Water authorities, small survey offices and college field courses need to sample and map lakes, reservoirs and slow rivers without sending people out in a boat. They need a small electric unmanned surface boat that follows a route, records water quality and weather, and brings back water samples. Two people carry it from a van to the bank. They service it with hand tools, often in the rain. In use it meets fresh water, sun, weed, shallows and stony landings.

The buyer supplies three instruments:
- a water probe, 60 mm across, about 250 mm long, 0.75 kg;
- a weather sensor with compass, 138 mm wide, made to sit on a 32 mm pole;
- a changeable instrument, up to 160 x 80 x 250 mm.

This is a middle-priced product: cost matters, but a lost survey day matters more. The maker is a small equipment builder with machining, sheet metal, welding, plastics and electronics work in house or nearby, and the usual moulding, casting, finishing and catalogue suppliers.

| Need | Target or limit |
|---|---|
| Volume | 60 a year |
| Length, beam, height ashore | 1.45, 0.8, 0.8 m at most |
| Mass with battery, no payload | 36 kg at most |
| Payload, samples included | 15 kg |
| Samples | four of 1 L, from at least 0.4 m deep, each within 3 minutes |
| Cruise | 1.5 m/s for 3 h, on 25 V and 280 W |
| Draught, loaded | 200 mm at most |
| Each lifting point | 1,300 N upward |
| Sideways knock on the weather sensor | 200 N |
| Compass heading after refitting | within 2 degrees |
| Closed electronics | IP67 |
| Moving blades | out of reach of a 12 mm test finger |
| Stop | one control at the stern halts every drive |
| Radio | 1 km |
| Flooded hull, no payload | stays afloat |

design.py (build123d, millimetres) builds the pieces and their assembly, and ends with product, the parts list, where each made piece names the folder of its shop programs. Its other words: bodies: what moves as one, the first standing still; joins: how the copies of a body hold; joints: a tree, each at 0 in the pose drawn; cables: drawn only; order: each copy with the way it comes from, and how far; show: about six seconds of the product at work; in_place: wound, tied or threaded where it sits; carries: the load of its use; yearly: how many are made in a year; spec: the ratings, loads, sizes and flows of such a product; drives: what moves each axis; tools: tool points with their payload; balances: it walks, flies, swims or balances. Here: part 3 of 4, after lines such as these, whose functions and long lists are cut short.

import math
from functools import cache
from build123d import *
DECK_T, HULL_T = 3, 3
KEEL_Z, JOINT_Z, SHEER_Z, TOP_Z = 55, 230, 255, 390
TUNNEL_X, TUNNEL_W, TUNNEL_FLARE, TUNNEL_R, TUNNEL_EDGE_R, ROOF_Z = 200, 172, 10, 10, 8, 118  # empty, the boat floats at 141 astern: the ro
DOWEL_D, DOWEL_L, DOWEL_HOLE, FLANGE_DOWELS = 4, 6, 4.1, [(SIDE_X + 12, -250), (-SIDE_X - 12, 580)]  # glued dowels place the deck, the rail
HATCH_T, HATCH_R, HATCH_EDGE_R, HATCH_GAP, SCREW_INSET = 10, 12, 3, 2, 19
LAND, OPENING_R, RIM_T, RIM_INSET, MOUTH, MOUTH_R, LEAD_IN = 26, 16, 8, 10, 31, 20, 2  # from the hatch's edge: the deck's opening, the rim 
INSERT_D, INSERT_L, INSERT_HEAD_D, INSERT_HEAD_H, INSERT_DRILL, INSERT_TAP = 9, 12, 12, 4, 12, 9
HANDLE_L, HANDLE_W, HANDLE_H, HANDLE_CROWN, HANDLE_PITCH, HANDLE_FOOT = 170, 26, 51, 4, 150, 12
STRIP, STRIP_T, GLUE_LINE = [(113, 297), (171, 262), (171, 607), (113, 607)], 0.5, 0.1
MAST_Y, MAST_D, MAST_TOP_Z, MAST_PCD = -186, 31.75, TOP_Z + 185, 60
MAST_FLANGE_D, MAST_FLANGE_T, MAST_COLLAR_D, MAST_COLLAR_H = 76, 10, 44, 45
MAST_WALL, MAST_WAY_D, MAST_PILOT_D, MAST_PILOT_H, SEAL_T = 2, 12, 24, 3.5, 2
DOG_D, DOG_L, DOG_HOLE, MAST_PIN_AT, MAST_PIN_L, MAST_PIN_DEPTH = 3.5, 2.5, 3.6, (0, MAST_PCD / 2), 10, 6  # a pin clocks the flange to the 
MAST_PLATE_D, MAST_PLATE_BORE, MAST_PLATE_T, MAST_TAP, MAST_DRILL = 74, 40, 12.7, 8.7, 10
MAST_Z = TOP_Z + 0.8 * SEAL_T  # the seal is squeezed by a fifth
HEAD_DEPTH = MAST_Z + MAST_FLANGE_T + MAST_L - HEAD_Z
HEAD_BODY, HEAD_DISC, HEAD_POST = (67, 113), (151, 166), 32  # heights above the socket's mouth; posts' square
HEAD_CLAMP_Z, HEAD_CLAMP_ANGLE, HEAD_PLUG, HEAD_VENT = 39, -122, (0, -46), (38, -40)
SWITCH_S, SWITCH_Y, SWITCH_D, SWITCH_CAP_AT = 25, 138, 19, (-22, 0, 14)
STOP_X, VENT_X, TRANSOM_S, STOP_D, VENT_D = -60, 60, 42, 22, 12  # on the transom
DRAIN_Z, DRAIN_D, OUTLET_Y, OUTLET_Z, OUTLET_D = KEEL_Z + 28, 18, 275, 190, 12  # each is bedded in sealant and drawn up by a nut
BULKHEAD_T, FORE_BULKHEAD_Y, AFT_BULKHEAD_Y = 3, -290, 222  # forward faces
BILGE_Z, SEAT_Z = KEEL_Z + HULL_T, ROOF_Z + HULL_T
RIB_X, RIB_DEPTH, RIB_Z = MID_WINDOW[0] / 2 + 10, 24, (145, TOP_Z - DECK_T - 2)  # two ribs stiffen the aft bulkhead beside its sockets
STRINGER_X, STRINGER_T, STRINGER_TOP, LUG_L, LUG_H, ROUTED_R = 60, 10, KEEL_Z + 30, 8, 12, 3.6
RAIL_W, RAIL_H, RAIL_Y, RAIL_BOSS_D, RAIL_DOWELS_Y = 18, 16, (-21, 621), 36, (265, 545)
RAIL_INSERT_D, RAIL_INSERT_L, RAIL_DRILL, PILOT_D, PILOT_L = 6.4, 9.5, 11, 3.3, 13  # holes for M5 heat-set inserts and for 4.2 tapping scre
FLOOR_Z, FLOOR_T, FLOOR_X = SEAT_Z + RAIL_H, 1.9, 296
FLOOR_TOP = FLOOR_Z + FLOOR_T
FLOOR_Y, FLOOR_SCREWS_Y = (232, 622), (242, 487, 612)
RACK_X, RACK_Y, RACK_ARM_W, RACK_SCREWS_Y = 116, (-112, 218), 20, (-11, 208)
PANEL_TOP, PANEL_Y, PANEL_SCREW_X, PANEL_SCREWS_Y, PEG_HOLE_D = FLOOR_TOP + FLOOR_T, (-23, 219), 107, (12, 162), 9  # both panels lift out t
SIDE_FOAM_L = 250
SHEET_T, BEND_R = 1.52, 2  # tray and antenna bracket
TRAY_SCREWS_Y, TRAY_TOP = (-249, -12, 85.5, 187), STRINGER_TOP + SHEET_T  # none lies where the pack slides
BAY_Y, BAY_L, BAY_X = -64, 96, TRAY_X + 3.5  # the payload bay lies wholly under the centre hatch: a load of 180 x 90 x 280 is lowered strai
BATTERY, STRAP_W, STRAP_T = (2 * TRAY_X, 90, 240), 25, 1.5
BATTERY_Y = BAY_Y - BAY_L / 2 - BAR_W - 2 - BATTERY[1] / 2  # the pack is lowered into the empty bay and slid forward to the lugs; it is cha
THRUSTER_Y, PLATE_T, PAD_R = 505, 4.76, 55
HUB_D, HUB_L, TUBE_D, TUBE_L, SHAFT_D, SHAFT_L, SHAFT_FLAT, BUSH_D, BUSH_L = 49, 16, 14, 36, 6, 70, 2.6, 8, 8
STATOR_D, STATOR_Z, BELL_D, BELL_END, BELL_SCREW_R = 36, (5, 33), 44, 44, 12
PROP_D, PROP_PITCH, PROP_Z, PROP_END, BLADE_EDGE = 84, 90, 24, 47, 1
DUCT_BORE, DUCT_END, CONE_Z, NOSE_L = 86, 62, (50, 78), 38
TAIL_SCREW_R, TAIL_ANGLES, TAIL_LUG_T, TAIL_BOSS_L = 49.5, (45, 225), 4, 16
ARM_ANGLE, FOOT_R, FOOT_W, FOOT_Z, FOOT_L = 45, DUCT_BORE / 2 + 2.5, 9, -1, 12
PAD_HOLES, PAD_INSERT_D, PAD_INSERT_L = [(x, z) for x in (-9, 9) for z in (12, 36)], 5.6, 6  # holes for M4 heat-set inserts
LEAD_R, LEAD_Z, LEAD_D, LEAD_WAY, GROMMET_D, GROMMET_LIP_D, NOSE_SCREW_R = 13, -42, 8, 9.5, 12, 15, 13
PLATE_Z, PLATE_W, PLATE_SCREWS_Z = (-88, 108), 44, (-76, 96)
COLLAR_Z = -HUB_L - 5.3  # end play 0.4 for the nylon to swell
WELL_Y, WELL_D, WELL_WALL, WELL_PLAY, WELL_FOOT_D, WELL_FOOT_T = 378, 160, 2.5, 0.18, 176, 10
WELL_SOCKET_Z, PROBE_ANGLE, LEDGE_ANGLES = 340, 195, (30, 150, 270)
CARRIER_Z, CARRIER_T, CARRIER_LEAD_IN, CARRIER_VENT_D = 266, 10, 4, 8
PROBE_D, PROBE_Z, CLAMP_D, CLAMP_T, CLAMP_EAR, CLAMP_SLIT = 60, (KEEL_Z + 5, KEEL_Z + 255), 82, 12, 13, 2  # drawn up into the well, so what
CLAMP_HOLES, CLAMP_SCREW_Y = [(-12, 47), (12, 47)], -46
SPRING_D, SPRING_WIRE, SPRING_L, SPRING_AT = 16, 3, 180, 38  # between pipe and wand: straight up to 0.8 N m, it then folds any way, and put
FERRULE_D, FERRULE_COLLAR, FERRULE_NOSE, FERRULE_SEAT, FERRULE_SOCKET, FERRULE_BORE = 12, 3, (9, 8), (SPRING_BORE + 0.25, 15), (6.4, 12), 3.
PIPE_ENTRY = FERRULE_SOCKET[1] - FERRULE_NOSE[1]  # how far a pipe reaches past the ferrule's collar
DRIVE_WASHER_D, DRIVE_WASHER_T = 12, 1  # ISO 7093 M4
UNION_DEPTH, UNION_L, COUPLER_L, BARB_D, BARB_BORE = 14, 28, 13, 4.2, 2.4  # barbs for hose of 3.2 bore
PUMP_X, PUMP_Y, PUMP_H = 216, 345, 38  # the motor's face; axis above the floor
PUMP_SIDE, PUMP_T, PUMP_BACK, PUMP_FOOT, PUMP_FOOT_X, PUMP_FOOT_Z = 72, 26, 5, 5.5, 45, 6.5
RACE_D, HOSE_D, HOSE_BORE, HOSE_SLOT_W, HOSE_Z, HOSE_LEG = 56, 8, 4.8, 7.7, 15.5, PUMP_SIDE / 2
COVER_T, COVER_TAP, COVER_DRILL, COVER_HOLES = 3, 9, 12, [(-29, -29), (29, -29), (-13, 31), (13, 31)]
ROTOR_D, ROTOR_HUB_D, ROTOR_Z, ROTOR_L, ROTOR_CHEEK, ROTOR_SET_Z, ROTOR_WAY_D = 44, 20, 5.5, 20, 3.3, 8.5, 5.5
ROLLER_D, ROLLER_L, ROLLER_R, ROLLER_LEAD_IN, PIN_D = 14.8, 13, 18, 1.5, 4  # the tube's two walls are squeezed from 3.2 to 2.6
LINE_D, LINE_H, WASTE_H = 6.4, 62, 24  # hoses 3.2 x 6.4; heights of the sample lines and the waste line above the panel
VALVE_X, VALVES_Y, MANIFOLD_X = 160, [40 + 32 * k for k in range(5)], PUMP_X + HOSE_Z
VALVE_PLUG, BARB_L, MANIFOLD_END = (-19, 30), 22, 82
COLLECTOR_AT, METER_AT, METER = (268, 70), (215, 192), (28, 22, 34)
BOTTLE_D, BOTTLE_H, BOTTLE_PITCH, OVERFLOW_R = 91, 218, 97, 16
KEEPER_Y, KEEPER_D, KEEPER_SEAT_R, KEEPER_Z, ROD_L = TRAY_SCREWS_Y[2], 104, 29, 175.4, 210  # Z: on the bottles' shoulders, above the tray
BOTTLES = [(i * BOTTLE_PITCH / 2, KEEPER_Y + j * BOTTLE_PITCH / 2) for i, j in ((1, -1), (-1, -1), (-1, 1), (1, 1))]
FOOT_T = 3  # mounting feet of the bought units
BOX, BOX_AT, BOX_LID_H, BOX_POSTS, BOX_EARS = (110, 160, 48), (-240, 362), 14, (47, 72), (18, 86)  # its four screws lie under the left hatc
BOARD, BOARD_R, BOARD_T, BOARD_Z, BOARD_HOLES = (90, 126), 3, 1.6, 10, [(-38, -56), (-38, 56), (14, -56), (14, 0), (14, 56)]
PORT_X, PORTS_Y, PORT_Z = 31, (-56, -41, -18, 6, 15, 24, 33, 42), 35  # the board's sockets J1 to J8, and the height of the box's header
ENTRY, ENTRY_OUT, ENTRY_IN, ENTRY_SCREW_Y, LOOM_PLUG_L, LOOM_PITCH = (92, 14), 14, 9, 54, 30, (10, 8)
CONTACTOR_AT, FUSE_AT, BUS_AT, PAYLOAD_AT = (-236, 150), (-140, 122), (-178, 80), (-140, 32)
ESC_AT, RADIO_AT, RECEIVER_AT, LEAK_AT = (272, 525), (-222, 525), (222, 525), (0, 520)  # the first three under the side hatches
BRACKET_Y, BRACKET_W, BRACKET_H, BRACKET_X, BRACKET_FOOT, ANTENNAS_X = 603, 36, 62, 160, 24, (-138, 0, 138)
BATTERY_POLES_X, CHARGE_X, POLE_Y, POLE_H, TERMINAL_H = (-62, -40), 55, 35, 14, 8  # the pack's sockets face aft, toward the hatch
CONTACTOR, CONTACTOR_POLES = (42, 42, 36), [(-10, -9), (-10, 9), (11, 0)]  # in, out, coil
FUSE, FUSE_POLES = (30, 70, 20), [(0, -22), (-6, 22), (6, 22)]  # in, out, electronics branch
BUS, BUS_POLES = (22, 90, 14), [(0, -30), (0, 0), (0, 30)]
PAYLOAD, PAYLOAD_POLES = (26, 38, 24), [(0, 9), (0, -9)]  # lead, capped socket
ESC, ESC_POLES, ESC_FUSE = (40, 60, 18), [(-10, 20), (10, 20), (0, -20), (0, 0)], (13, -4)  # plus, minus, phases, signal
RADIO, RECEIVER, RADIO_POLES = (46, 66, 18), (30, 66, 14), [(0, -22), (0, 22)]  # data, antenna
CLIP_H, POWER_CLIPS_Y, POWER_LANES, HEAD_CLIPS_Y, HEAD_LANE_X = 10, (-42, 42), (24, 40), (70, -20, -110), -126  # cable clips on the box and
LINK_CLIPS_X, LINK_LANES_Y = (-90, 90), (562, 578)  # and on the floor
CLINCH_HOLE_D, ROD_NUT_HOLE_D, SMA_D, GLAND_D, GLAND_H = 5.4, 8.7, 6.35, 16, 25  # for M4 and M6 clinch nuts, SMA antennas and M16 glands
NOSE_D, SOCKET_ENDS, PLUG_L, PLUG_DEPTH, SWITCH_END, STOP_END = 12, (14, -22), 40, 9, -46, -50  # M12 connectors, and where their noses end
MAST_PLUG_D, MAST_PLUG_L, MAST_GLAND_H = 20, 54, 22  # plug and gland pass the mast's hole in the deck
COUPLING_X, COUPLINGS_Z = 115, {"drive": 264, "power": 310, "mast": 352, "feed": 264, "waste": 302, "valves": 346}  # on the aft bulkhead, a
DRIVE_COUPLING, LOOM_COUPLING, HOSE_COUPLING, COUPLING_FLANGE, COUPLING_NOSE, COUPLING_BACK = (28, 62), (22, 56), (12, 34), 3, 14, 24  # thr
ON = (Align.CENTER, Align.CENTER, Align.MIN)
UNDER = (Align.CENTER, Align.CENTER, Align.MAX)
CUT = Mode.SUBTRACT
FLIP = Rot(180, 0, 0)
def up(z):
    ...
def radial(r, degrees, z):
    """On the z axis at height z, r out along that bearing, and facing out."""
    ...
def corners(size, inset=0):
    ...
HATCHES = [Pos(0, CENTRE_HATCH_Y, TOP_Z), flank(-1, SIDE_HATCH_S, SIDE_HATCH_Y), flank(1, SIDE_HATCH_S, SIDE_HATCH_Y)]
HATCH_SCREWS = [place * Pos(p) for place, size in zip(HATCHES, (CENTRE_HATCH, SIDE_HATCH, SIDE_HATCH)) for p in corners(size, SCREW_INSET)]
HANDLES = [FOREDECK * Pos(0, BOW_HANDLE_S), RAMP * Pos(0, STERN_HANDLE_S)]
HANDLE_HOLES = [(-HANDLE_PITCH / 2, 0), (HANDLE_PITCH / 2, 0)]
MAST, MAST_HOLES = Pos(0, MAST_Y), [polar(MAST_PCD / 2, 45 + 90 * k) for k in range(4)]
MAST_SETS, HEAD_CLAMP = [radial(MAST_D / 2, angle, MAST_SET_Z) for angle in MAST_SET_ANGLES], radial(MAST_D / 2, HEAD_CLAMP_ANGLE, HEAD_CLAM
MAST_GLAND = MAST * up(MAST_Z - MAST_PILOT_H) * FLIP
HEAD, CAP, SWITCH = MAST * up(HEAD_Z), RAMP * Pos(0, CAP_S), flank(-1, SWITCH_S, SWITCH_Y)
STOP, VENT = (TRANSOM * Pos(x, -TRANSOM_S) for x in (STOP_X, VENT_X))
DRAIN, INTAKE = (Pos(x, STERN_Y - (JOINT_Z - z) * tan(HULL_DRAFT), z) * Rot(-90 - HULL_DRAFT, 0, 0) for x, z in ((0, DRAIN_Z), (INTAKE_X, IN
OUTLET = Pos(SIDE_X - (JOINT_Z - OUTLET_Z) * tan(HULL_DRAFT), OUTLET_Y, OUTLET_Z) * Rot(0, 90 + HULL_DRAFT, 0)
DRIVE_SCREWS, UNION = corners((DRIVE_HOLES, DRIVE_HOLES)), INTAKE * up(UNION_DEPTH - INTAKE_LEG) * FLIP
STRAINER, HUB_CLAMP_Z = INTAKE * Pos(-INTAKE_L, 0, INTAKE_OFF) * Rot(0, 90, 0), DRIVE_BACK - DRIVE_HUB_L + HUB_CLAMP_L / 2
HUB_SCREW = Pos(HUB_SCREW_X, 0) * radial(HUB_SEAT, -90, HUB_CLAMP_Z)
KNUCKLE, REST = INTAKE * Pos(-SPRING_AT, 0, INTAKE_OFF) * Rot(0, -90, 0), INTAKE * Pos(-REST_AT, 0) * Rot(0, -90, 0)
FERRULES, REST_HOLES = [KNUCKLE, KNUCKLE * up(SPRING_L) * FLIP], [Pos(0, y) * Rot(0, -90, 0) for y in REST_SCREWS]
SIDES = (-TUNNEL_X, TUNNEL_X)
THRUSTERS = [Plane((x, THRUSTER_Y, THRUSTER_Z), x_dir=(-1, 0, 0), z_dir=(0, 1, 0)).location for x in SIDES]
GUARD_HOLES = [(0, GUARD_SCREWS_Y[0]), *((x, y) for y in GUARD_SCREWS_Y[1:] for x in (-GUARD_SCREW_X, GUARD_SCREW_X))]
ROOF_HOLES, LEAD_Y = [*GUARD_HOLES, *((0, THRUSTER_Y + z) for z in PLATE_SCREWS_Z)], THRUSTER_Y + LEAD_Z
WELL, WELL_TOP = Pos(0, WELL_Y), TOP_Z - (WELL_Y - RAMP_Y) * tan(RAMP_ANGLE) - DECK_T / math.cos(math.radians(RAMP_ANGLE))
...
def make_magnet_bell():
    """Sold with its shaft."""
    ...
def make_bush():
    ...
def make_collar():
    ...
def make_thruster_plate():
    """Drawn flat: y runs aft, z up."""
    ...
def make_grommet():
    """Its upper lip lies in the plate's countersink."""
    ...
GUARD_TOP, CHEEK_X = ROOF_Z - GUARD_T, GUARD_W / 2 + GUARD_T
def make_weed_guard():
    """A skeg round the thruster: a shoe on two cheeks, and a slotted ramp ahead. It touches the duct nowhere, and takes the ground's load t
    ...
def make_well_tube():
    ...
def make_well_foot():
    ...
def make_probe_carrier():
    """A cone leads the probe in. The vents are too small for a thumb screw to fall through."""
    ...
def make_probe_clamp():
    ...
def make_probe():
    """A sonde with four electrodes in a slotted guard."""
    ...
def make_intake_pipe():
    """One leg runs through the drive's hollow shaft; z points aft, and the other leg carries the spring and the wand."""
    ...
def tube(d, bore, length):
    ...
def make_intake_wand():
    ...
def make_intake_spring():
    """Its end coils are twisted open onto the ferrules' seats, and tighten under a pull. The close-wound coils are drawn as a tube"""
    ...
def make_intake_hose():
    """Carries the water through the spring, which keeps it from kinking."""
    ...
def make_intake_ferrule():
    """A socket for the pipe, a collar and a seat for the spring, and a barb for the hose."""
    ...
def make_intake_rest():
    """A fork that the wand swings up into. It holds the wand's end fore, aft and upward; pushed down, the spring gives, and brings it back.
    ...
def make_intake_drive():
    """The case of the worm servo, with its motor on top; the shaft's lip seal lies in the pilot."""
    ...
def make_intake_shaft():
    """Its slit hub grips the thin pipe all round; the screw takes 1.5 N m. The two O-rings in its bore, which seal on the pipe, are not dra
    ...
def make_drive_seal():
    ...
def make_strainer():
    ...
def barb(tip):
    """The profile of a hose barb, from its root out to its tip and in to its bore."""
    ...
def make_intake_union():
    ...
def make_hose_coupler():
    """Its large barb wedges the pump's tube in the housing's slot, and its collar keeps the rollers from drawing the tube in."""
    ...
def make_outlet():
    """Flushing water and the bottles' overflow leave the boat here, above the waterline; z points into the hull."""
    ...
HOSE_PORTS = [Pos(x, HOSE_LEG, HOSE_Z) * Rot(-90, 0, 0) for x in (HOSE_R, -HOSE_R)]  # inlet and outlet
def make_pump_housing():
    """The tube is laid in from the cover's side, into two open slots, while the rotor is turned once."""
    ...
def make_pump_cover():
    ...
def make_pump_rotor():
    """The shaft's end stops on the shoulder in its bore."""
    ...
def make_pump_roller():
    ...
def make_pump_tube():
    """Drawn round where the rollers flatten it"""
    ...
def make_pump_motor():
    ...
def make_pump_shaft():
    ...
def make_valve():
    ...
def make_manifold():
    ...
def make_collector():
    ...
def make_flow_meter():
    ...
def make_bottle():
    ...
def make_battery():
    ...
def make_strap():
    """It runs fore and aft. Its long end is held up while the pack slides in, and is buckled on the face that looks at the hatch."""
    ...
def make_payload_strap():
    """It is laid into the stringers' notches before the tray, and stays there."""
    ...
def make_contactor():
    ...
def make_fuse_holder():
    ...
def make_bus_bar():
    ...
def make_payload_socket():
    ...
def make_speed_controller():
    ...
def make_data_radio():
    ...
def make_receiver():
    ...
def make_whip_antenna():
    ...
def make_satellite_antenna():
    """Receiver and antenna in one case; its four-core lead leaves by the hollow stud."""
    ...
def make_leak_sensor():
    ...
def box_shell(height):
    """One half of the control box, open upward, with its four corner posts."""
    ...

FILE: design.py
def make_control_box():
    with BuildPart() as box:
        add(box_shell(BOX[2]))
        with BuildSketch():
            RectangleRounded(2 * BOX_EARS[0] + 16, 2 * BOX_EARS[1] + 14, 6)
            Rectangle(BOX[0], BOX[1] - 2, mode=CUT)
            with Locations(*corners([2 * p for p in BOX_EARS])):
                Circle(4.5 / 2, mode=CUT)
        extrude(amount=FOOT_T)
        with Locations(*[(*p, BOARD_Z) for p in BOARD_HOLES]):
            Cylinder(3.5, BOARD_Z - 1, align=UNDER)
            Hole(3 / 2, depth=6)
        with Locations(*[(*p, BOX[2]) for p in corners([2 * p for p in BOX_POSTS])]):
            Hole(4 / 2, depth=9)
        with Locations((BOX[0] / 2, 0, PORT_Z)):
            Box(10, ENTRY[0] + 0.4, ENTRY[1] + 0.4, mode=CUT)
            Box(10, 11, ENTRY[1] / 2 + 1, align=ON, mode=CUT)  # notch for the latch's ramp
        with Locations(*[Pos(0, y) * radial(BOX[0] / 2, 0, PORT_Z) for y in (-ENTRY_SCREW_Y, ENTRY_SCREW_Y)]):
            Hole(3.4 / 2, depth=4)
    return box.part


def make_box_lid():
    with BuildPart() as lid:
        add(box_shell(BOX_LID_H))
        with Locations(*corners([2 * p for p in BOX_POSTS])):
            Hole(4.5 / 2)
    return lid.part

def make_cable_entry():
    """A sealed header, screwed to the box's wall from within; z points out of the box. Its pins and gasket are not drawn"""
    with BuildPart() as header:
        with Locations((0, 0, -ENTRY_IN)):
            Box(ENTRY[1] + 6, 2 * ENTRY_SCREW_Y + 10, ENTRY_IN - 2.5, align=ON)
            Box(ENTRY[1], ENTRY[0], ENTRY_IN + ENTRY_OUT, align=ON)
        chamfer(header.edges().group_by(Axis.Z)[-1], 0.8)
        with Locations((0, 0, ENTRY_OUT)):
            Box(ENTRY[1] - 3, ENTRY[0] - 3, ENTRY_OUT - 2, align=UNDER, mode=CUT)
        with BuildSketch(Plane.XZ):  # the latch's ramp, which also keys the plug
            Polygon((-ENTRY[1] / 2, 5), (-ENTRY[1] / 2, 9), (-ENTRY[1] / 2 - 0.7, 6), (-ENTRY[1] / 2 - 0.7, 5), align=None)
        extrude(amount=5, both=True)
        with Locations((0, -ENTRY_SCREW_Y, -2.5), (0, ENTRY_SCREW_Y, -2.5)):
            Cylinder(3 / 2, 6.5, align=UNDER, mode=CUT)
    return header.part


def make_loom_plug():
    """Every lead of the hull's loom ends in it."""
    with BuildPart() as plug:
        with Locations((0, 0, 2)):
            Box(ENTRY[1] + 3.4, ENTRY[0] + 3.4, LOOM_PLUG_L - 2, align=ON)
            Box(ENTRY[1] + 0.4, ENTRY[0] + 0.4, ENTRY_OUT - 2, align=ON, mode=CUT)
        with Locations((-ENTRY[1] / 2, 0, 4.9)):  # the latch's window
            Box(6, 11, 4.5, align=ON, mode=CUT)
    return plug.part


def make_panel_socket():
    """A sealed feed-through with an O-ring under its collar, and an M12 nose at each end."""
    out, within_hull = SOCKET_ENDS
    shank = within_hull + PLUG_DEPTH + 1
    with BuildPart() as socket:
        revolve(turned(*nose(within_hull), (GLAND_D / 2 - 0.8, shank), (GLAND_D / 2, shank + 0.8), (GLAND_D / 2, 0), (NOSE_D / 2, 0), *nose(out, 1)[::-1]), Axis.Z)
        add(nut(NOSE_D, 19, out - PLUG_DEPTH - 1))
    return socket.part


def make_plug():
    with BuildPart() as plug:
        revolve(turned((NOSE_D / 2, 0), (7.4, 0), (7.4, 13), (6.5, 14), (6.5, 28), (4, PLUG_L), (0, PLUG_L), (0, PLUG_DEPTH), (NOSE_D / 2, PLUG_DEPTH)), Axis.Z)
    return plug.part


def make_mast_plug():
    """Wired on once the head's lead is through the mast and its gland."""
    r = MAST_PLUG_D / 2
    with BuildPart() as plug:
        revolve(turned((NOSE_D / 2, 0), (r, 0), (r, 13), (r - 1, 14), (r - 1, 40), (7, 42), (7, MAST_PLUG_L - 2), (5, MAST_PLUG_L), (0, MAST_PLUG_L), (0, PLUG_DEPTH), (NOSE_D / 2, PLUG_DEPTH)), Axis.Z)
    return plug.part


def coupling_socket(d, back, bore=0):
    """A flange on the bulkhead's fore side, a threaded nose ahead of it, and a shank for the nut behind; back is the profile of what ends it."""
    r = d / 2
    with BuildPart() as socket:
        revolve(turned((bore / 2, COUPLING_NOSE), (r - 0.6, COUPLING_NOSE), (r, COUPLING_NOSE - 0.6), (r, COUPLING_FLANGE), (r + 3, COUPLING_FLANGE), (r + 3, 0), (r, 0), (r, -11), (r - 1, -12), *back), Axis.Z)
    return socket.part


def coupling_plug(d, back, bore=0):
    """Its knurled ring is screwed on by hand until the faces meet. Contacts, keys and seal are not drawn"""
    r, mouth = d / 2, COUPLING_FLANGE + 1
    with BuildPart() as plug:
        revolve(turned((bore / 2, COUPLING_NOSE), (r, COUPLING_NOSE), (r, mouth), (r + 2.5, mouth), (r + 2.5, 20), (r + 1.5, 21), *back), Axis.Z)
    return plug.part


def cable_socket(d, _):
    return coupling_socket(d, [(d / 2 - 3, -12), (d / 2 - 4, -COUPLING_BACK), (0, -COUPLING_BACK)])


def cable_plug(d, length):
    return coupling_plug(d, [(d / 2 - 1, 21), (d / 2 - 1, length - 18), (d / 2 - 4, length), (0, length)])


def make_drive_socket():
    return cable_socket(*DRIVE_COUPLING)


def make_drive_plug():
    return cable_plug(*DRIVE_COUPLING)


def make_signal_socket():
    return cable_socket(*LOOM_COUPLING)


def make_signal_plug():
    return cable_plug(*LOOM_COUPLING)


def make_hose_socket():
    return coupling_socket(HOSE_COUPLING[0], [(BARB_D / 2, -12), *((r, -z) for r, z in barb(COUPLING_BACK))], BARB_BORE)


def make_hose_plug():
    return coupling_plug(HOSE_COUPLING[0], [(BARB_D / 2, 21), *barb(HOSE_COUPLING[1])], BARB_BORE)


def make_cable_clip():
    """Self-adhesive, with an open ring; the cable runs along y."""
    with BuildPart() as clip:
        with BuildSketch(Plane.XZ):
            Rectangle(3, CLIP_H, align=(Align.CENTER, Align.MIN))
            with Locations((0, CLIP_H)):
                Circle(4.4)
                Circle(3, mode=CUT)
                Rectangle(3, 5, align=(Align.CENTER, Align.MIN), mode=CUT)
        extrude(amount=3, both=True)
        Box(14, 14, 1.5, align=ON)
    return clip.part


def make_controller_board():
    with BuildPart() as board:
        with BuildSketch():
            RectangleRounded(*BOARD, BOARD_R)
            with Locations(*BOARD_HOLES):
                Circle(3.2 / 2, mode=CUT)
        extrude(amount=BOARD_T)
    return board.part


# ================================================================ standard parts
@cache
def screw(kind, d, length, dog=False):
    """Head above z = 0, shank below; a countersunk head and a set screw lie below."""
    r = d / 2
    tip = [(DOG_D / 2 - 0.3, -length), (DOG_D / 2, 0.3 - length), (DOG_D / 2, DOG_L - length), (r, DOG_L - length)] if dog else [(0.78 * r, -length), (r, 0.24 * r - length)]
    heads = {"cap": [(0.75 * d + 0.5 * (d > 3.5) + 0.25 * (d < 3.5), 0), (0.75 * d + 0.5 * (d > 3.5) + 0.25 * (d < 3.5), d), (0, d)], "button": [(0.95 * d, 0), (0.95 * d, 0.08 * d), (0.75 * d, 0.35 * d), (0.39 * d, 0.55 * d), (0, 0.55 * d)],
             "pan": [(0.93 * d, 0), (0.93 * d, 0.4 * d), (0.55 * d, 0.8 * d), (0, 0.8 * d)]}
    top = {"sunk": [(r, -0.62 * d), (1.12 * d, 0), (0, 0)], "set": [(r, 0), (0, 0)]}.get(kind) or [(r, 0), *heads[kind]]
    with BuildPart() as part:
        revolve(turned((0, -length), *tip, *top), Axis.Z)
        with BuildSketch(Plane.XY.offset(top[-1][1])):
            RegularPolygon(d * (0.25 if kind == "set" else 0.31), 6, major_radius=False)
        extrude(amount=-0.4 * d, mode=CUT)
    return part.part


@cache
def nut(d, across, height):
    with BuildPart() as part:
        with BuildSketch():
            RegularPolygon(across / 2, 6, major_radius=False)
            Circle(d / 2, mode=CUT)
        extrude(amount=height)
    return part.part


@cache
def dowel(d, length):
    with BuildPart() as part:
        Cylinder(d / 2, length, align=ON)
        chamfer(part.edges().filter_by(GeomType.CIRCLE), d / 10)
    return part.part


def make_clamp_washer():
    with BuildPart() as washer:
        Cylinder(10 / 2, 1, align=ON)
        Hole(5.3 / 2)
    return washer.part


def make_drive_washer():
    """Spreads the screw's force on the transom's skin; the screw takes 1.2 N m."""
    return tube(DRIVE_WASHER_D, 4.3, DRIVE_WASHER_T)


@cache
def thumb_screw(d, length):
    """DIN 464; its knurl is not drawn"""
    r, top, rim = d / 2, 2 * d + 1.5, 0.8 * d
    with BuildPart() as part:
        revolve(turned((0, -length), (0.78 * r, -length), (r, 0.24 * r - length), (r, 0), (d, 0), (d, top - rim), (2 * d, top - rim), (2 * d, top - 0.4), (2 * d - 0.4, top), (0, top)), Axis.Z)
    return part.part


def make_keeper_rod():
    with BuildPart() as rod:
        Cylinder(6 / 2, ROD_L, align=UNDER)
        chamfer(rod.edges().sort_by(Axis.Z)[0], 0.6)
    return rod.part


def make_keeper_nut():
    with BuildPart() as part:
        revolve(turned((3, 0), (6, 0), (6, 7.8), (12, 7.8), (12, 13.8), (3, 13.8)), Axis.Z)
    return part.part


@cache
def clinch(d, shank_d, body_d, height):
    with BuildPart() as part:
        revolve(turned((d / 2, -0.9), (shank_d / 2, -0.9), (shank_d / 2, 0), (body_d / 2, 0), (body_d / 2, height), (d / 2, height)), Axis.Z)
    return part.part


@cache
def heat_insert(d, hole_d, length):
    """Its knurl stands 0.35 a side over the hole's size and melts into the wall; it is drawn at its root"""
    r = hole_d / 2 + 0.04
    with BuildPart() as part:
        revolve(turned((d / 2, -length), (r - 0.3, -length), (r, 1 - length), (r, 0), (d / 2, 0)), Axis.Z)
    return part.part


def cable_gland(d, across, height, lead):
    bore, cap = lead / 2 + 0.1, 0.557 * across
    with BuildPart() as part:
        revolve(turned((bore, -8), (d / 2, -8), (d / 2, 3.5), (0.4 * across, 3.5), (0.4 * across, 5.5), (cap, 5.5), (cap, height - 6), (0.4 * across, height), (bore, height)), Axis.Z)
        add(nut(d, across, 3.5))
    return part.part


def make_gland():
    return cable_gland(GLAND_D, 19, GLAND_H, LEAD_D)


def make_mast_gland():
    """Drawn tight on the head's lead at the bench, before the mast goes on the deck."""
    return cable_gland(MAST_WAY_D, 15, MAST_GLAND_H, 4)


# ================================================================ cable ways
def cable(d, finish, *points):
    """A run through these corners, each rounded to three diameters and a little more."""
    points, r = [Vector(p) for p in points], 3 * d + 0.6
    ways = [(b - a).normalized() for a, b in zip(points, points[1:])]
    through = [(points[0], ways[0])]
    for corner, a, b in zip(points[1:], ways, ways[1:]):
        half = math.radians(a.get_angle(b)) / 2
        through += [(corner - a * r * math.tan(half), a), (corner + (b - a).normalized() * r * (1 / math.cos(half) - 1), (a + b).normalized()), (corner + b * r * math.tan(half), b)]
    through.append((points[-1], ways[-1]))
    return {"d": d, "finish": finish, "through": [["boat", [round(v, 2) for v in p], [round(v, 3) for v in way]] for p, way in through]}


def pole(base, at, size, poles):
    """For a unit: terminal k, and the corner above it at the height of the cable's lane."""
    return lambda k, lane: [(at[0] + poles[k][0], at[1] + poles[k][1], z) for z in (base + size[2] + TERMINAL_H, lane)]


def on(place, x=0, y=0, z=0):
    return tuple((place * Pos(x, y, z)).position)


def port(row, k, *ys):
    """From way k of the loom plug's lower (-1) or upper (1) row out to its lane, and along that to y."""
    x, y, z = on(HEADER, -row * LOOM_PITCH[1] / 2, LOOM_PITCH[0] * (k - 4), LOOM_PLUG_L)
    lane = x + 15 + 6 * min(k, 8 - k)
    return [(x, y, z), *((lane, v, z) for v in (y, *ys))]


def tail(k):
    """Straight into the back of an M12 plug."""
    return [on(PLUGS[k], z=PLUG_L + 16), on(PLUGS[k], z=PLUG_L)]


def ahead(name, size, far, x=0, y=0):
    """Straight into the plug of a coupling on the aft bulkhead, from a corner so far ahead of it."""
    return [on(COUPLINGS[name], x, y, size[1] + far), on(COUPLINGS[name], x, y, size[1])]


def astern(name, far, x=0, y=0):
    """Straight out of the back of its socket, to a corner so far aft."""
    return [on(COUPLINGS[name], x, y, -COUPLING_BACK), on(COUPLINGS[name], x, y, -COUPLING_BACK - far)]


def harness():
    # every cable and hose from terminal to terminal
    red, black, grey, hose = "red rubber", "black rubber", "grey rubber", "white silicone"
    under, over = (FLOOR_TOP + PORT_Z + row * LOOM_PITCH[1] / 2 for row in (-1, 1))
    low, high, line_z, waste_z = FLOOR_TOP + 50, FLOOR_TOP + 66, PANEL_TOP + LINE_H, PANEL_TOP + WASTE_H
    (plus_x, minus_x), cell_y, cell_z = BATTERY_POLES_X, BATTERY_Y + POLE_Y, TRAY_TOP + BATTERY[2] + POLE_H / 2
    valve_x, valve_z, cap_z = VALVE_X + VALVE_PLUG[0], PANEL_TOP + VALVE_PLUG[1], TRAY_TOP + BOTTLE_H
    fuse, contactor, bus = pole(PANEL_TOP, FUSE_AT, FUSE, FUSE_POLES), pole(PANEL_TOP, CONTACTOR_AT, CONTACTOR, CONTACTOR_POLES), pole(PANEL_TOP, BUS_AT, BUS, BUS_POLES)
    payload, meter = pole(PANEL_TOP, PAYLOAD_AT, PAYLOAD, PAYLOAD_POLES), pole(PANEL_TOP, METER_AT, METER, [(0, 0)])
    radio, receiver, (left, right) = pole(FLOOR_TOP, RADIO_AT, RADIO, RADIO_POLES), pole(FLOOR_TOP, RECEIVER_AT, RECEIVER, RADIO_POLES), (pole(FLOOR_TOP, at, ESC, ESC_POLES) for at in ESCS)
    stud_z, head_z, link_z, (front, rear) = FLOOR_TOP + BRACKET_H + SHEET_T - 10, TOP_Z - DECK_T - RIM_T - CLIP_H, FLOOR_TOP + CLIP_H, LINK_LANES_Y
    power_x, (plus_z, minus_z) = BOX_AT[0] - BOX[0] / 2 - CLIP_H, (FLOOR_TOP + lane for lane in POWER_LANES)
    lead_z, (meter_in, meter_out) = on(MAST_GLAND, z=MAST_GLAND_H)[2] - 13, ((METER_AT[0] + end * (METER[0] + BARB_L) / 2, METER_AT[1], waste_z) for end in (1, -1))
    drains = [(COLLECTOR_AT[0], COLLECTOR_AT[1] + y - VALVES_Y[2]) for y in VALVES_Y]
    inlet, outlet = ([on(PUMP * place, z=COUPLER_L + rise) for rise in (24, 0)] for place in HOSE_PORTS)
    return [
        # drive rail, 6 mm2
        cable(5.5, red, (plus_x, cell_y, cell_z), (plus_x, cell_y + 18, cell_z), (-140, cell_y + 18, cell_z), (-140, 70, 260), *fuse(0, high)[::-1]),
        cable(5.5, black, (minus_x, cell_y, cell_z), (minus_x, cell_y + 26, cell_z), (-125, cell_y + 26, cell_z), (-125, -50, 290), (-165, 10, 250), *bus(0, high)[::-1]),
        cable(5.5, red, *fuse(1, high), *contactor(0, high)[::-1]),
        cable(5.5, red, *contactor(1, high + 25), (-195, 166, 245), (-160, 128, 260), *ahead("drive", DRIVE_COUPLING, 32, -4)),
        cable(5.5, black, *bus(2, high + 25), *ahead("drive", DRIVE_COUPLING, 50, 4)),
        cable(5.5, red, *astern("drive", 22, -4), (-200, 250, 215), (power_x, 245, plus_z), (power_x, 500, plus_z), (power_x, 525, low), *left(0, low)[::-1]),
        cable(5.5, black, *astern("drive", 30, 4), (-200, 262, 230), (power_x, 262, minus_z + 8), (power_x, 310, minus_z), (power_x, 440, minus_z), (-298, 505, high), *left(1, high)[::-1]),
        cable(5.5, red, *left(0, low), (-282, 588, low), (-235, rear, link_z), (225, rear, link_z), (262, 584, low), *right(0, low)[::-1]),
        cable(5.5, black, *left(1, low), (-262, 588, low), (-215, front, link_z), (255, front, link_z), (284, 584, link_z + 2), (282, 584, low), *right(1, low)[::-1]),
        # pigtails from the board's sockets to the header
        *[cable(3, grey, on(CONTROL_BOX, PORT_X, y, BOARD_Z + BOARD_T), on(CONTROL_BOX, PORT_X, y, over - FLOOR_TOP), on(HEADER, -LOOM_PITCH[1] / 2, 0.8 * y, -ENTRY_IN)) for y in PORTS_Y],
        # electronics branch, coil and payload socket: from the panel to its plug, and from the socket to the header
        cable(3, red, *fuse(2, low), (-104, 140, 235), (-100, 146, 280), *ahead("power", LOOM_COUPLING, 18, 2.5, -2.5)),
        cable(3, black, *bus(1, 270), *ahead("power", LOOM_COUPLING, 70, -2.5, 2.5)),
        cable(4, grey, *contactor(2, 265), (-160, 112, 285), *ahead("power", LOOM_COUPLING, 50, -2.5, -2.5)),
        cable(4, black, *payload(0, 240), *ahead("power", LOOM_COUPLING, 90, 2.5, 2.5)),
        *[cable(d, finish, *astern("power", far, x, y), *port(row, k, 250 + far)[::-1])
          for d, finish, far, x, y, row, k in ((3, black, 38, -2.5, -2.5, -1, 0), (4, grey, 46, 2.5, -2.5, 1, 0), (3, red, 54, -2.5, 2.5, 1, 1), (4, black, 62, 2.5, 2.5, 1, 2))],
        # main switch and stop button
        cable(4, grey, *port(1, 3, 250), (-150, 215, 215), (-150, 170, 275), *tail(3)),
        cable(4, grey, *port(1, 6, 470), (STOP_X, 500, 265), *tail(4)),
        # sensors and radios; the leads in the mast and in the well have 200 of slack, coiled
        cable(4, black, on(HEAD, z=HEAD_DEPTH), on(MAST, z=lead_z), (HEAD_LANE_X, MAST_Y, lead_z), (HEAD_LANE_X, -140, head_z), (HEAD_LANE_X, 95, head_z), on(MAST_PLUG, z=MAST_PLUG_L + 20), on(MAST_PLUG, z=MAST_PLUG_L)),
        cable(4, black, *port(1, 4, 325), (-COUPLING_X, 325, COUPLINGS_Z["mast"]), tail(0)[1]),
        cable(4, black, *port(1, 5)[:1], (-136, BOX_AT[1] + LOOM_PITCH[0], over), *tail(1)),
        cable(4, black, tail(2)[1], on(WELL, z=WELL_SOCKET_Z), on(WELL, z=PROBE_Z[1] + 14)),
        cable(3, grey, *port(-1, 7, 500), (*LEAK_AT, under), (*LEAK_AT, BILGE_Z + 18)),
        cable(3, grey, *port(-1, 4, 472), (165, 472, under), *receiver(0, under + 3)[::-1]),
        cable(4, grey, *port(1, 7, 535), (ANTENNAS_X[1], 560, over), (ANTENNAS_X[1], BRACKET_Y, over), (ANTENNAS_X[1], BRACKET_Y, stud_z)),
        cable(4, grey, *port(1, 8, 470), *radio(0, over + 2)[::-1]),
        *[cable(3, black, *start(1, over), (x, 565, over), (x, BRACKET_Y, over), (x, BRACKET_Y, stud_z)) for start, x in zip((radio, receiver), ANTENNAS_X[::2])],
        # speed controllers' pulses, and the three phases of each thruster in 2.5 mm2
        cable(3, grey, *port(-1, 8, 490), (-185, ESC_AT[1], under + 5), *left(3, under + 5)[::-1]),
        cable(3, grey, *port(-1, 5, 480), (150, 480, under), (190, ESC_AT[1], under + 5), *right(3, under + 5)[::-1]),
        *[cable(LEAD_D, black, on(place, y=LEAD_R, z=1), on(place, y=LEAD_R, z=LEAD_Z), (x, LEAD_Y, high), *end(2, high)[::-1]) for place, x, end in zip(THRUSTERS, SIDES, (left, right))],
        # intake drive and pump; valves and flow meter, by way of their panel's plug
        cable(4, grey, *port(-1, 6, 488), (130, 488, under), *tail(5)),
        cable(4, grey, *port(-1, 3, 278), (100, 278, under), (100, PUMP_Y, FLOOR_TOP + PUMP_H), on(PUMP, z=-88)),
        cable(3, grey, *port(-1, 2, 270), (160, 270, under), (160, 262, 240), (160, 268, COUPLINGS_Z["valves"]), *astern("valves", 22, -2.5)[::-1]),
        cable(4, grey, *port(-1, 1, 262), (148, 262, under), (148, 260, COUPLINGS_Z["valves"]), *astern("valves", 14, 2.5)[::-1]),
        cable(3, grey, *meter(0, 235), (190, 180, 310), *ahead("valves", LOOM_COUPLING, 14, 2.5)),
        cable(4, grey, (valve_x, VALVES_Y[4] + 5, valve_z), (103, VALVES_Y[4] + 5, valve_z), (103, 150, 310), *ahead("valves", LOOM_COUPLING, 18, -2.5)),
        *[cable(3, grey, (valve_x, a + 5, valve_z), (valve_x - 11, a + 5, valve_z), (valve_x - 11, b - 5, valve_z), (valve_x, b - 5, valve_z)) for a, b in zip(VALVES_Y, VALVES_Y[1:])],
        # water: intake, pump, manifold, and a line through a valve to each bottle; each hose is pushed 10 over its barb under a spring clip, and is drawn to the tip
        cable(LINE_D, hose, on(UNION, z=UNION_L), on(UNION, z=UNION_L + 24), (MANIFOLD_X, 470, inlet[0][2]), *inlet),
        cable(LINE_D, hose, *outlet[::-1], *astern("feed", 50)[::-1]),
        cable(LINE_D, hose, (MANIFOLD_X, VALVES_Y[2] + MANIFOLD_END, line_z), (MANIFOLD_X, 208, line_z), (MANIFOLD_X, 208, 264), (190, 165, 264), *ahead("feed", HOSE_COUPLING, 23)),
        *[cable(LINE_D, hose, (MANIFOLD_X - BARB_L, y, line_z), (120, y, line_z), (120, y, cap_z + rise), (*at, cap_z + rise), (*at, cap_z)) for y, at, rise in zip(VALVES_Y, BOTTLES, (22, 31, 31, 22))],
        # waste: the bottles' overflows and the flushing line join in the collector, and go overboard through the flow meter
        *[cable(LINE_D, hose, on(place, OVERFLOW_R, z=BOTTLE_H), on(place, OVERFLOW_R, z=BOTTLE_H + rise), (190, drains[k][1], cap_z + rise), (*drains[k], 260), (*drains[k], waste_z + BARB_L))
          for place, k, rise in zip(BOTTLE_PLACES, (1, 0, 3, 2), (40, 49, 52, 42))],
        cable(LINE_D, hose, (MANIFOLD_X - BARB_L, VALVES_Y[4], line_z), (120, VALVES_Y[4], line_z), (120, VALVES_Y[4], 250), (*drains[4], 250), (*drains[4], waste_z + BARB_L)),
        cable(LINE_D, hose, (COLLECTOR_AT[0], COLLECTOR_AT[1] + MANIFOLD_END, waste_z), (COLLECTOR_AT[0], METER_AT[1], waste_z), meter_in),
        cable(LINE_D, hose, meter_out, (168, METER_AT[1], waste_z), (168, METER_AT[1], 275), (155, 165, 302), *ahead("waste", HOSE_COUPLING, 23)),
        cable(LINE_D, hose, *astern("waste", 34), (200, 280, 260), on(OUTLET, z=-52), on(OUTLET, z=-24)),
    ]


if __name__ == "__main__":
    FLAT = Rot(90, 0, 0)  # stands a piece that is drawn flat across the boat
    PLATES = [Pos(x, THRUSTER_Y, ROOF_Z - PLATE_T) for x in SIDES]
    BOX_TOP = CONTROL_BOX * up(BOX[2] + BOX_LID_H)
    BRACKET = Pos(0, BRACKET_Y, FLOOR_TOP)
    ANTENNAS = [BRACKET * Pos(x, 0, BRACKET_H + SHEET_T) for x in ANTENNAS_X]
    CLAMP = WELL * up(CARRIER_Z + CARRIER_T)
    CLAMP_SEAT = CLAMP * Pos(CLAMP_EAR, CLAMP_SCREW_Y, CLAMP_T / 2) * Rot(0, 90, 0)
    KEEPER = Pos(0, KEEPER_Y, TRAY_TOP + KEEPER_Z)
    CLIPS = [*(CONTROL_BOX * Pos(0, y) * radial(BOX[0] / 2, 180, z) for y in POWER_CLIPS_Y for z in POWER_LANES), *(Pos(HEAD_LANE_X, y, TOP_Z - DECK_T - RIM_T) * FLIP for y in HEAD_CLIPS_Y),
             *(Pos(x, y, FLOOR_TOP) * Rot(0, 0, 90) for x in LINK_CLIPS_X for y in LINK_LANES_Y)]
    DOWELS = [*(Pos(x, y, ROOF_Z) for x in SIDES for y in RAIL_DOWELS_Y), *(Pos(*p, JOINT_Z - HULL_T) for p in FLANGE_DOWELS), *(WELL * place * FLIP for place in LEDGE)]
    UNITS = [*(Pos(*p, PANEL_TOP) for p in (*POWER_NUTS, *VALVE_NUTS)), *(Pos(*p, FLOOR_TOP) for p in FLOOR_NUTS)]
    CLINCHES = [*UNITS, *(Pos(*p, FLOOR_TOP) for p in (*BRACKET_NUTS, *PUMP_NUTS, *RACK_NUTS))]
    side_hatch, side_seal, side_rim, insert, sleeve = make_side_hatch(), make_side_seal(), make_side_rim(), make_hatch_insert(), make_hatch_sleeve()
    handle, handle_nut, strip, stringer, rail, side_foam = make_handle(), make_handle_nut(), make_shoulder_strip(), make_stringer(), make_rail(), make_side_foam()
    duct, tail_cone, stator_base, nose_cone, stator, bell = make_duct(), make_tail_cone(), make_stator_base(), make_nose_cone(), make_stator(), make_magnet_bell()
    bush, collar, thruster_plate, grommet, guard, gland = make_bush(), make_collar(), make_thruster_plate(), make_grommet(), make_weed_guard(), make_gland()
    roller, coupler, valve, bottle, drive_washer = make_pump_roller(), make_hose_coupler(), make_valve(), make_bottle(), make_drive_washer()
    speed_controller, whip, clip, panel_socket, plug = make_speed_controller(), make_whip_antenna(), make_cable_clip(), make_panel_socket(), make_plug()
    rib, ferrule, signal_socket, signal_plug, hose_socket, hose_plug = make_bulkhead_rib(), make_intake_ferrule(), make_signal_socket(), make_signal_plug(), make_hose_socket(), make_hose_plug()
    BACK_NUT = up(-BULKHEAD_T - 5)
    assembly = Compound(children=[
        Location() * make_hull(),  # Hull-1
        Location() * make_deck(),  # Deck-1
        Location() * make_fender(),  # Fender-1
        *[place * dowel(DOWEL_D, DOWEL_L) for place in DOWELS],  # Dowel
        HATCHES[0] * up(HATCH_GAP) * make_centre_hatch(),  # Centre hatch-1
        *[place * up(HATCH_GAP) * side_hatch for place in HATCHES[1:]],  # Side hatch
        HATCHES[0] * up(HATCH_GAP) * make_centre_seal(),  # Centre seal-1
        *[place * up(HATCH_GAP) * side_seal for place in HATCHES[1:]],  # Side seal
        HATCHES[0] * up(-DECK_T - RIM_T) * make_centre_rim(),  # Centre rim-1
        *[place * up(-DECK_T - RIM_T) * side_rim for place in HATCHES[1:]],  # Side rim
        *[place * insert for place in HATCH_SCREWS],  # Hatch insert
        *[place * up(INSERT_HEAD_H) * sleeve for place in HATCH_SCREWS],  # Hatch sleeve
        *[place * up(HATCH_GAP + HATCH_T) * screw("button", 5, 16) for place in HATCH_SCREWS],  # Hatch screw
        *[place * handle for place in HANDLES],  # Handle
        HANDLES[0] * up(-DECK_T - RIM_T) * make_bow_backing(),  # Bow backing-1
        HANDLES[1] * up(-DECK_T - RIM_T) * make_stern_backing(),  # Stern backing-1
        *[place * Pos(*p, -DECK_T - RIM_T) * handle_nut for place in HANDLES for p in HANDLE_HOLES],  # Handle nut
        *[place * Pos(*p, HANDLE_FOOT) * screw("cap", 8, 25) for place in HANDLES for p in HANDLE_HOLES],  # Handle screw
        *[place * strip for place in (up(TOP_Z + GLUE_LINE + STRIP_T) * Rot(0, 180, 0), up(TOP_Z + GLUE_LINE))],  # Shoulder strip
        MAST * up(TOP_Z - DECK_T - RIM_T - MAST_PLATE_T) * make_mast_backing(),  # Mast backing-1
        MAST * up(TOP_Z) * make_mast_seal(),  # Mast seal-1
        MAST * up(MAST_Z) * make_mast_flange(),  # Mast flange-1

        MAST * Pos(*MAST_PIN_AT, MAST_Z + MAST_PIN_DEPTH - MAST_PIN_L) * dowel(DOWEL_D, MAST_PIN_L),  # Mast pin-1
        MAST_GLAND * make_mast_gland(),  # Mast gland-1
        *[MAST * Pos(*p, MAST_Z + MAST_FLANGE_T) * screw("button", 5, 30) for p in MAST_HOLES],  # Mast screw
        MAST * up(MAST_Z + MAST_FLANGE_T) * make_mast_tube(),  # Mast tube-1
        *[MAST * up(MAST_Z) * place * up(8 - DOG_L) * screw("set", 5, 8, dog=True) for place in MAST_SETS],  # Mast set screw
        HEAD * make_weather_head(),  # Weather head-1
        HEAD * HEAD_CLAMP * up(20 - DOG_L) * screw("cap", 5, 20, dog=True),  # Head screw-1
        HEAD * Pos(*HEAD_PLUG, HEAD_BODY[0]) * FLIP * make_head_plug(),  # Head plug-1
        HEAD * Pos(*HEAD_VENT, HEAD_BODY[0]) * FLIP * make_head_vent(),  # Head vent-1
        SWITCH * make_main_switch(),  # Main switch-1
        SWITCH * make_switch_cap(),  # Switch cap-1
        SWITCH * up(-DECK_T - 4) * nut(SWITCH_D, 22, 4),  # Switch nut-1
        STOP * make_stop_button(),  # Stop button-1
        STOP * up(-DECK_T - 5) * nut(STOP_D, 27, 5),  # Stop nut-1
        VENT * make_vent(),  # Vent-1
        VENT * up(-DECK_T - 6) * nut(VENT_D, 18, 6),  # Vent nut-1
        DRAIN * make_drain_plug(),  # Drain plug-1
        DRAIN * up(-HULL_T - 5) * nut(DRAIN_D, 24, 5),  # Drain nut-1
        OUTLET * FLIP * make_outlet(),  # Outlet-1
        OUTLET * up(-HULL_T - 6) * nut(OUTLET_D, 18, 6),  # Outlet nut-1
        CAP * make_well_ring(),  # Well ring-1
        CAP * make_well_lid(),  # Well lid-1
        Pos(0, FORE_BULKHEAD_Y + BULKHEAD_T) * FLAT * make_fore_bulkhead(),  # Fore bulkhead-1
        Pos(0, AFT_BULKHEAD_Y + BULKHEAD_T) * FLAT * make_aft_bulkhead(),  # Aft bulkhead-1
        *[Plane.YZ.offset(x).location * Pos(AFT_BULKHEAD_Y + BULKHEAD_T, 0) * rib for x in (-RIB_X, RIB_X)],  # Bulkhead rib
        *[Plane.YZ.offset(x).location * stringer for x in (-STRINGER_X, STRINGER_X)],  # Stringer
        *[Pos(x, 0, SEAT_Z) * rail for x in SIDES],  # Rail
        *[Pos(side + x, y, SEAT_Z) * FLIP * heat_insert(5, RAIL_INSERT_D, RAIL_INSERT_L) for side in SIDES for x, y in ROOF_HOLES],  # Rail insert
        Location() * make_bow_foam(),  # Bow foam-1
        *[Pos(0, FORE_BULKHEAD_Y + BULKHEAD_T + SIDE_FOAM_L / 2) * Rot(0, 0, turn) * side_foam for turn in (180, 0)],  # Side foam
        up(STRINGER_TOP) * make_tray(),  # Tray-1
        *[Pos(*p, TRAY_TOP) * screw("pan", 4.2, 13) for p in TRAY_HOLES],  # Tray screw
        Pos(0, BATTERY_Y, TRAY_TOP) * make_battery(),  # Battery-1
        Pos(0, BATTERY_Y, STRINGER_TOP) * Rot(0, 0, 90) * make_strap(),  # Strap-1
        Pos(0, BAY_Y, STRINGER_TOP) * make_payload_strap(),  # Payload strap-1
        up(FLOOR_Z) * make_rack(),  # Rack-1
        up(FLOOR_Z) * make_floor(),  # Floor-1
        *[Pos(x, y, FLOOR_TOP) * screw("pan", 4.2, 13) for ys in (RACK_SCREWS_Y, FLOOR_SCREWS_Y) for x in SIDES for y in ys],  # Floor screw
        up(FLOOR_TOP) * make_power_panel(),  # Power panel-1
        up(FLOOR_TOP) * make_valve_panel(),  # Valve panel-1
        up(FLOOR_TOP) * make_bay_bar(),  # Bay bar-1
        *[Pos(*p, PANEL_TOP) * thumb_screw(4, 8) for p in RACK_NUTS],  # Panel screw
        *[place * up(-FLOOR_T) * FLIP * clinch(4, CLINCH_HOLE_D, 7.9, 2) for place in CLINCHES],  # Clinch nut
        *[place * up(FOOT_T) * screw("button", 4, 8) for place in UNITS],  # Unit screw
        *[place * stator_base for place in THRUSTERS],  # Stator base
        *[place * end * bush for place in THRUSTERS for end in BUSH_SEATS],  # Bush
        *[place * stator for place in THRUSTERS],  # Stator
        *[place * bell for place in THRUSTERS],  # Magnet bell
        *[place * up(COLLAR_Z) * collar for place in THRUSTERS],  # Collar
        *[place * radial(SHAFT_FLAT + 4, 0, COLLAR_Z) * screw("set", 4, 4) for place in THRUSTERS],  # Collar screw
        THRUSTERS[0] * make_left_propeller(),  # Left propeller-1
        THRUSTERS[1] * make_right_propeller(),  # Right propeller-1
        *[place * Pos(x, 0, PROP_END) * screw("button", 3, 8) for place in THRUSTERS for x in (-BELL_SCREW_R, BELL_SCREW_R)],  # Propeller screw
        *[place * duct for place in THRUSTERS],  # Duct
        *[place * seat * heat_insert(4, PAD_INSERT_D, PAD_INSERT_L) for place in THRUSTERS for seat in PAD_PLACES],  # Duct insert
        *[place * radial(DUCT_SCREW_R, angle, FOOT_Z) * screw("pan", 2.9, 9.5) for place in THRUSTERS for angle in ARM_ANGLES],  # Duct screw
        *[place * tail_cone for place in THRUSTERS],  # Tail cone
        *[place * Pos(*p, CONE_Z[0] + TAIL_LUG_T) * screw("pan", 2.9, 13) for place in THRUSTERS for p in TAIL_SCREWS],  # Tail screw
        *[place * nose_cone for place in THRUSTERS],  # Nose cone
        *[place * Pos(x, 0, NOSE_SCREW_Z) * FLIP * screw("pan", 2.9, 16) for place in THRUSTERS for x in (-NOSE_SCREW_R, NOSE_SCREW_R)],  # Nose screw
        *[place * thruster_plate for place in PLATES],  # Thruster plate
        *[place * Pos(0, LEAD_Z) * grommet for place in PLATES],  # Grommet
        *[place * Pos(*p, PLATE_T - 0.1) * screw("sunk", 4, 10) for place in PLATES for p in PAD_HOLES],  # Pad screw
        *[place * Pos(0, z) * FLIP * screw("button", 5, 16) for place in PLATES for z in PLATE_SCREWS_Z],  # Plate screw
        *[Pos(x, 0) * guard for x in SIDES],  # Weed guard
        *[Pos(side + x, y, GUARD_TOP) * FLIP * screw("button", 5, 14) for side in SIDES for x, y in GUARD_HOLES],  # Guard screw
        *[Pos(x, LEAD_Y, FLOOR_Z) * gland for x in SIDES],  # Gland
        *[place * panel_socket for place in SOCKETS],  # Panel socket
        *[place * plug for place in PLUGS],  # Plug
        MAST_PLUG * make_mast_plug(),  # Mast plug-1
        *[place * nut(GLAND_D, 22, 5) for place in (SOCKETS[0] * BACK_NUT, SOCKETS[1] * up(-WELL_WALL - 0.8 - 5))],  # Gland nut
        COUPLINGS["drive"] * make_drive_socket(),  # Drive socket-1
        COUPLINGS["drive"] * BACK_NUT * nut(DRIVE_COUPLING[0], 34, 5),  # Drive nut-1
        COUPLINGS["drive"] * make_drive_plug(),  # Drive plug-1
        *[place * signal_socket for place in LOOM_PLACES],  # Signal socket
        *[place * BACK_NUT * nut(LOOM_COUPLING[0], 27, 5) for place in LOOM_PLACES],  # Signal nut
        *[place * signal_plug for place in LOOM_PLACES],  # Signal plug
        *[place * hose_socket for place in HOSE_PLACES],  # Hose socket
        *[place * BACK_NUT * nut(HOSE_COUPLING[0], 17, 5) for place in HOSE_PLACES],  # Hose nut
        *[place * hose_plug for place in HOSE_PLACES],  # Hose plug
        WELL * make_well_tube(),  # Well tube-1
        WELL * up(BILGE_Z) * make_well_foot(),  # Well foot-1
        WELL * up(CARRIER_Z) * make_probe_carrier(),  # Probe carrier-1
        INTAKE * up(-HULL_T - SEAL_T) * make_drive_seal(),  # Drive seal-1
        INTAKE * make_intake_drive(),  # Intake drive-1
        INTAKE * make_intake_shaft(),  # Intake shaft-1
        *[INTAKE * Pos(p) * drive_washer for p in DRIVE_SCREWS],  # Drive washer
        *[INTAKE * Pos(*p, DRIVE_WASHER_T) * screw("button", 4, 12) for p in DRIVE_SCREWS],  # Drive screw
        INTAKE * make_intake_pipe(),  # Intake pipe-1
        INTAKE * HUB_SCREW * screw("cap", 4, 10),  # Intake screw-1
        *[place * ferrule for place in FERRULES],  # Intake ferrule
        KNUCKLE * up(FERRULE_SEAT[1]) * make_intake_hose(),  # Intake hose-1
        KNUCKLE * make_intake_spring(),  # Intake spring-1
        KNUCKLE * up(SPRING_L - PIPE_ENTRY) * make_intake_wand(),  # Intake wand-1
        REST * make_intake_rest(),  # Intake rest-1
        *[REST * place * up(HULL_T) * screw("pan", 4.2, 13) for place in REST_HOLES],  # Rest screw
        STRAINER * make_strainer(),  # Strainer-1
        UNION * make_intake_union(),  # Intake union-1
        WELL * make_probe(),  # Probe-1
        CLAMP * make_probe_clamp(),  # Probe clamp-1
        CLAMP_SEAT * make_clamp_washer(),  # Clamp washer-1
        CLAMP_SEAT * up(1) * screw("cap", 5, 25),  # Clamp screw-1
        *[CLAMP * Pos(*p, CLAMP_T) * thumb_screw(5, 20) for p in CLAMP_HOLES],  # Probe screw
        PUMP * make_pump_housing(),  # Pump housing-1
        PUMP * make_pump_motor(),  # Pump motor-1
        PUMP * make_pump_shaft(),  # Pump shaft-1
        *[PUMP * Pos(*p, PUMP_BACK - 0.1) * screw("sunk", 3, 10) for p in MOTOR_HOLES],  # Motor screw
        PUMP * up(ROTOR_Z) * make_pump_rotor(),  # Pump rotor-1
        PUMP * radial(3 + 6, 180, ROTOR_Z + ROTOR_SET_Z) * screw("set", 4, 6),  # Rotor screw-1
        *[PUMP * Pos(*p, ROTOR_Z) * dowel(PIN_D, ROTOR_L) for p in ROLLERS],  # Roller pin
        *[PUMP * Pos(*p, HOSE_Z - ROLLER_L / 2) * roller for p in ROLLERS],  # Pump roller
        PUMP * make_pump_tube(),  # Pump tube-1
        *[PUMP * place * coupler for place in HOSE_PORTS],  # Hose coupler
        PUMP * up(PUMP_T) * make_pump_cover(),  # Pump cover-1
        *[PUMP * Pos(*p, PUMP_T + COVER_T) * thumb_screw(3, 10) for p in COVER_HOLES],  # Cover screw
        *[Pos(*p, FLOOR_TOP + PUMP_FOOT) * screw("button", 4, 10) for p in PUMP_NUTS],  # Pump screw
        *[Pos(VALVE_X, y, PANEL_TOP) * valve for y in VALVES_Y],  # Valve
        Pos(MANIFOLD_X, VALVES_Y[2], PANEL_TOP) * make_manifold(),  # Manifold-1
        Pos(*COLLECTOR_AT, PANEL_TOP) * make_collector(),  # Collector-1
        Pos(*METER_AT, PANEL_TOP) * make_flow_meter(),  # Flow meter-1
        *[place * bottle for place in BOTTLE_PLACES],  # Bottle
        Pos(0, KEEPER_Y, STRINGER_TOP) * FLIP * clinch(6, ROD_NUT_HOLE_D, 11, 4),  # Rod nut-1
        Pos(0, KEEPER_Y, STRINGER_TOP - 5 + ROD_L) * make_keeper_rod(),  # Keeper rod-1
        KEEPER * make_keeper(),  # Keeper-1
        KEEPER * up(RIM_T) * make_keeper_nut(),  # Keeper nut-1
        Pos(*CONTACTOR_AT, PANEL_TOP) * make_contactor(),  # Contactor-1
        Pos(*FUSE_AT, PANEL_TOP) * make_fuse_holder(),  # Fuse holder-1
        Pos(*BUS_AT, PANEL_TOP) * make_bus_bar(),  # Bus bar-1
        Pos(*PAYLOAD_AT, PANEL_TOP) * make_payload_socket(),  # Payload socket-1
        *[Pos(*p, FLOOR_TOP) * speed_controller for p in ESCS],  # Speed controller
        Pos(*RADIO_AT, FLOOR_TOP) * make_data_radio(),  # Data radio-1
        Pos(*RECEIVER_AT, FLOOR_TOP) * make_receiver(),  # Receiver-1
        BRACKET * make_antenna_bracket(),  # Antenna bracket-1
        *[Pos(*p, FLOOR_TOP + SHEET_T) * screw("button", 4, 6) for p in BRACKET_NUTS],  # Bracket screw
        *[place * whip for place in ANTENNAS[::2]],  # Whip antenna
        ANTENNAS[1] * make_satellite_antenna(),  # Satellite antenna-1
        *[place * up(-SHEET_T - 2.5) * nut(SMA_D, 9, 2.5) for place in ANTENNAS[::2]],  # Antenna nut
        ANTENNAS[1] * up(-SHEET_T - 4) * nut(NOSE_D, 17, 4),  # Satellite nut-1
        Pos(*LEAK_AT, BILGE_Z) * make_leak_sensor(),  # Leak sensor-1
        CONTROL_BOX * make_control_box(),  # Control box-1
        HEADER * make_cable_entry(),  # Cable entry-1
        *[HEADER * Pos(0, y) * screw("pan", 3, 8) for y in (-ENTRY_SCREW_Y, ENTRY_SCREW_Y)],  # Entry screw
        HEADER * make_loom_plug(),  # Loom plug-1
        CONTROL_BOX * up(BOARD_Z) * make_controller_board(),  # Controller board-1
        *[CONTROL_BOX * Pos(*p, BOARD_Z + BOARD_T) * screw("pan", 3, 6) for p in BOARD_HOLES],  # Board screw
        BOX_TOP * FLIP * make_box_lid(),  # Box lid-1
        *[BOX_TOP * Pos(p) * screw("pan", 4, 20) for p in corners([2 * p for p in BOX_POSTS])],  # Lid screw
        *[place * clip for place in CLIPS],  # Cable clip
    ])


# ================================================================ the product
YELLOW, STEEL, ALLOY = "#e6b400 plastic", "stainless steel", "aluminium"


def made(name, material, finish, **more):
    return {name: {"folder": name.lower().replace(" ", "_"), "material": material, "finish": finish, **more}}


def bought(name, what, material, finish, grams=None, **more):
    return {name: {"bought": what, "material": material, "finish": finish, **({"grams": grams} if grams else {}), **more}}


def stainless(**names):
    return {name.replace("_", " "): {"bought": what, "material": "stainless steel 316", "finish": STEEL} for name, what in names.items()}


def thread(male, d, pitch, start, end, place=Location()):
    return {"male": male, "d": d, "pitch": pitch, "from": list(on(place, z=start)), "to": list(on(place, z=end))}


def m12(end, place=Location()):
    """The thread on a connector's nose."""
    return thread(True, NOSE_D, 1, end - math.copysign(PLUG_DEPTH + 1, end), end, place)


def coupling(name, what, d, pitch, material, finish, grams=(None, None)):
    """The socket, back nut and plug of a coupling on the aft bulkhead."""
    return {**bought(f"{name} socket", f"panel socket M{d}x{pitch}, {what}", material, finish, grams[0], threads=[thread(True, d, pitch, 0, -12), thread(True, d, pitch, COUPLING_FLANGE, COUPLING_NOSE)]),
            **bought(f"{name} nut", f"panel nut M{d}x{pitch}", "PA6", "black plastic", threads=[thread(False, d, pitch, 0, 5)]),
            **bought(f"{name} plug", f"plug with hand ring M{d}x{pitch}, {what}", material, finish, grams[1], threads=[thread(False, d, pitch, COUPLING_FLANGE + 1, COUPLING_NOSE)])}


def some(name, first, last=None):
    """Copies first to last of a piece, or its first so many."""
    return [f"{name}-{k}" for k in (range(first, last + 1) if last else range(1, first + 1))]


def put(copies, way=(0, 0, 1), travel=40, **more):
    return {"put": [copies] if isinstance(copies, str) else copies, "from": [round(v, 4) for v in way], "travel": travel, **more}


def out(place, sign=1):
    return tuple(Plane(place).z_dir * sign)
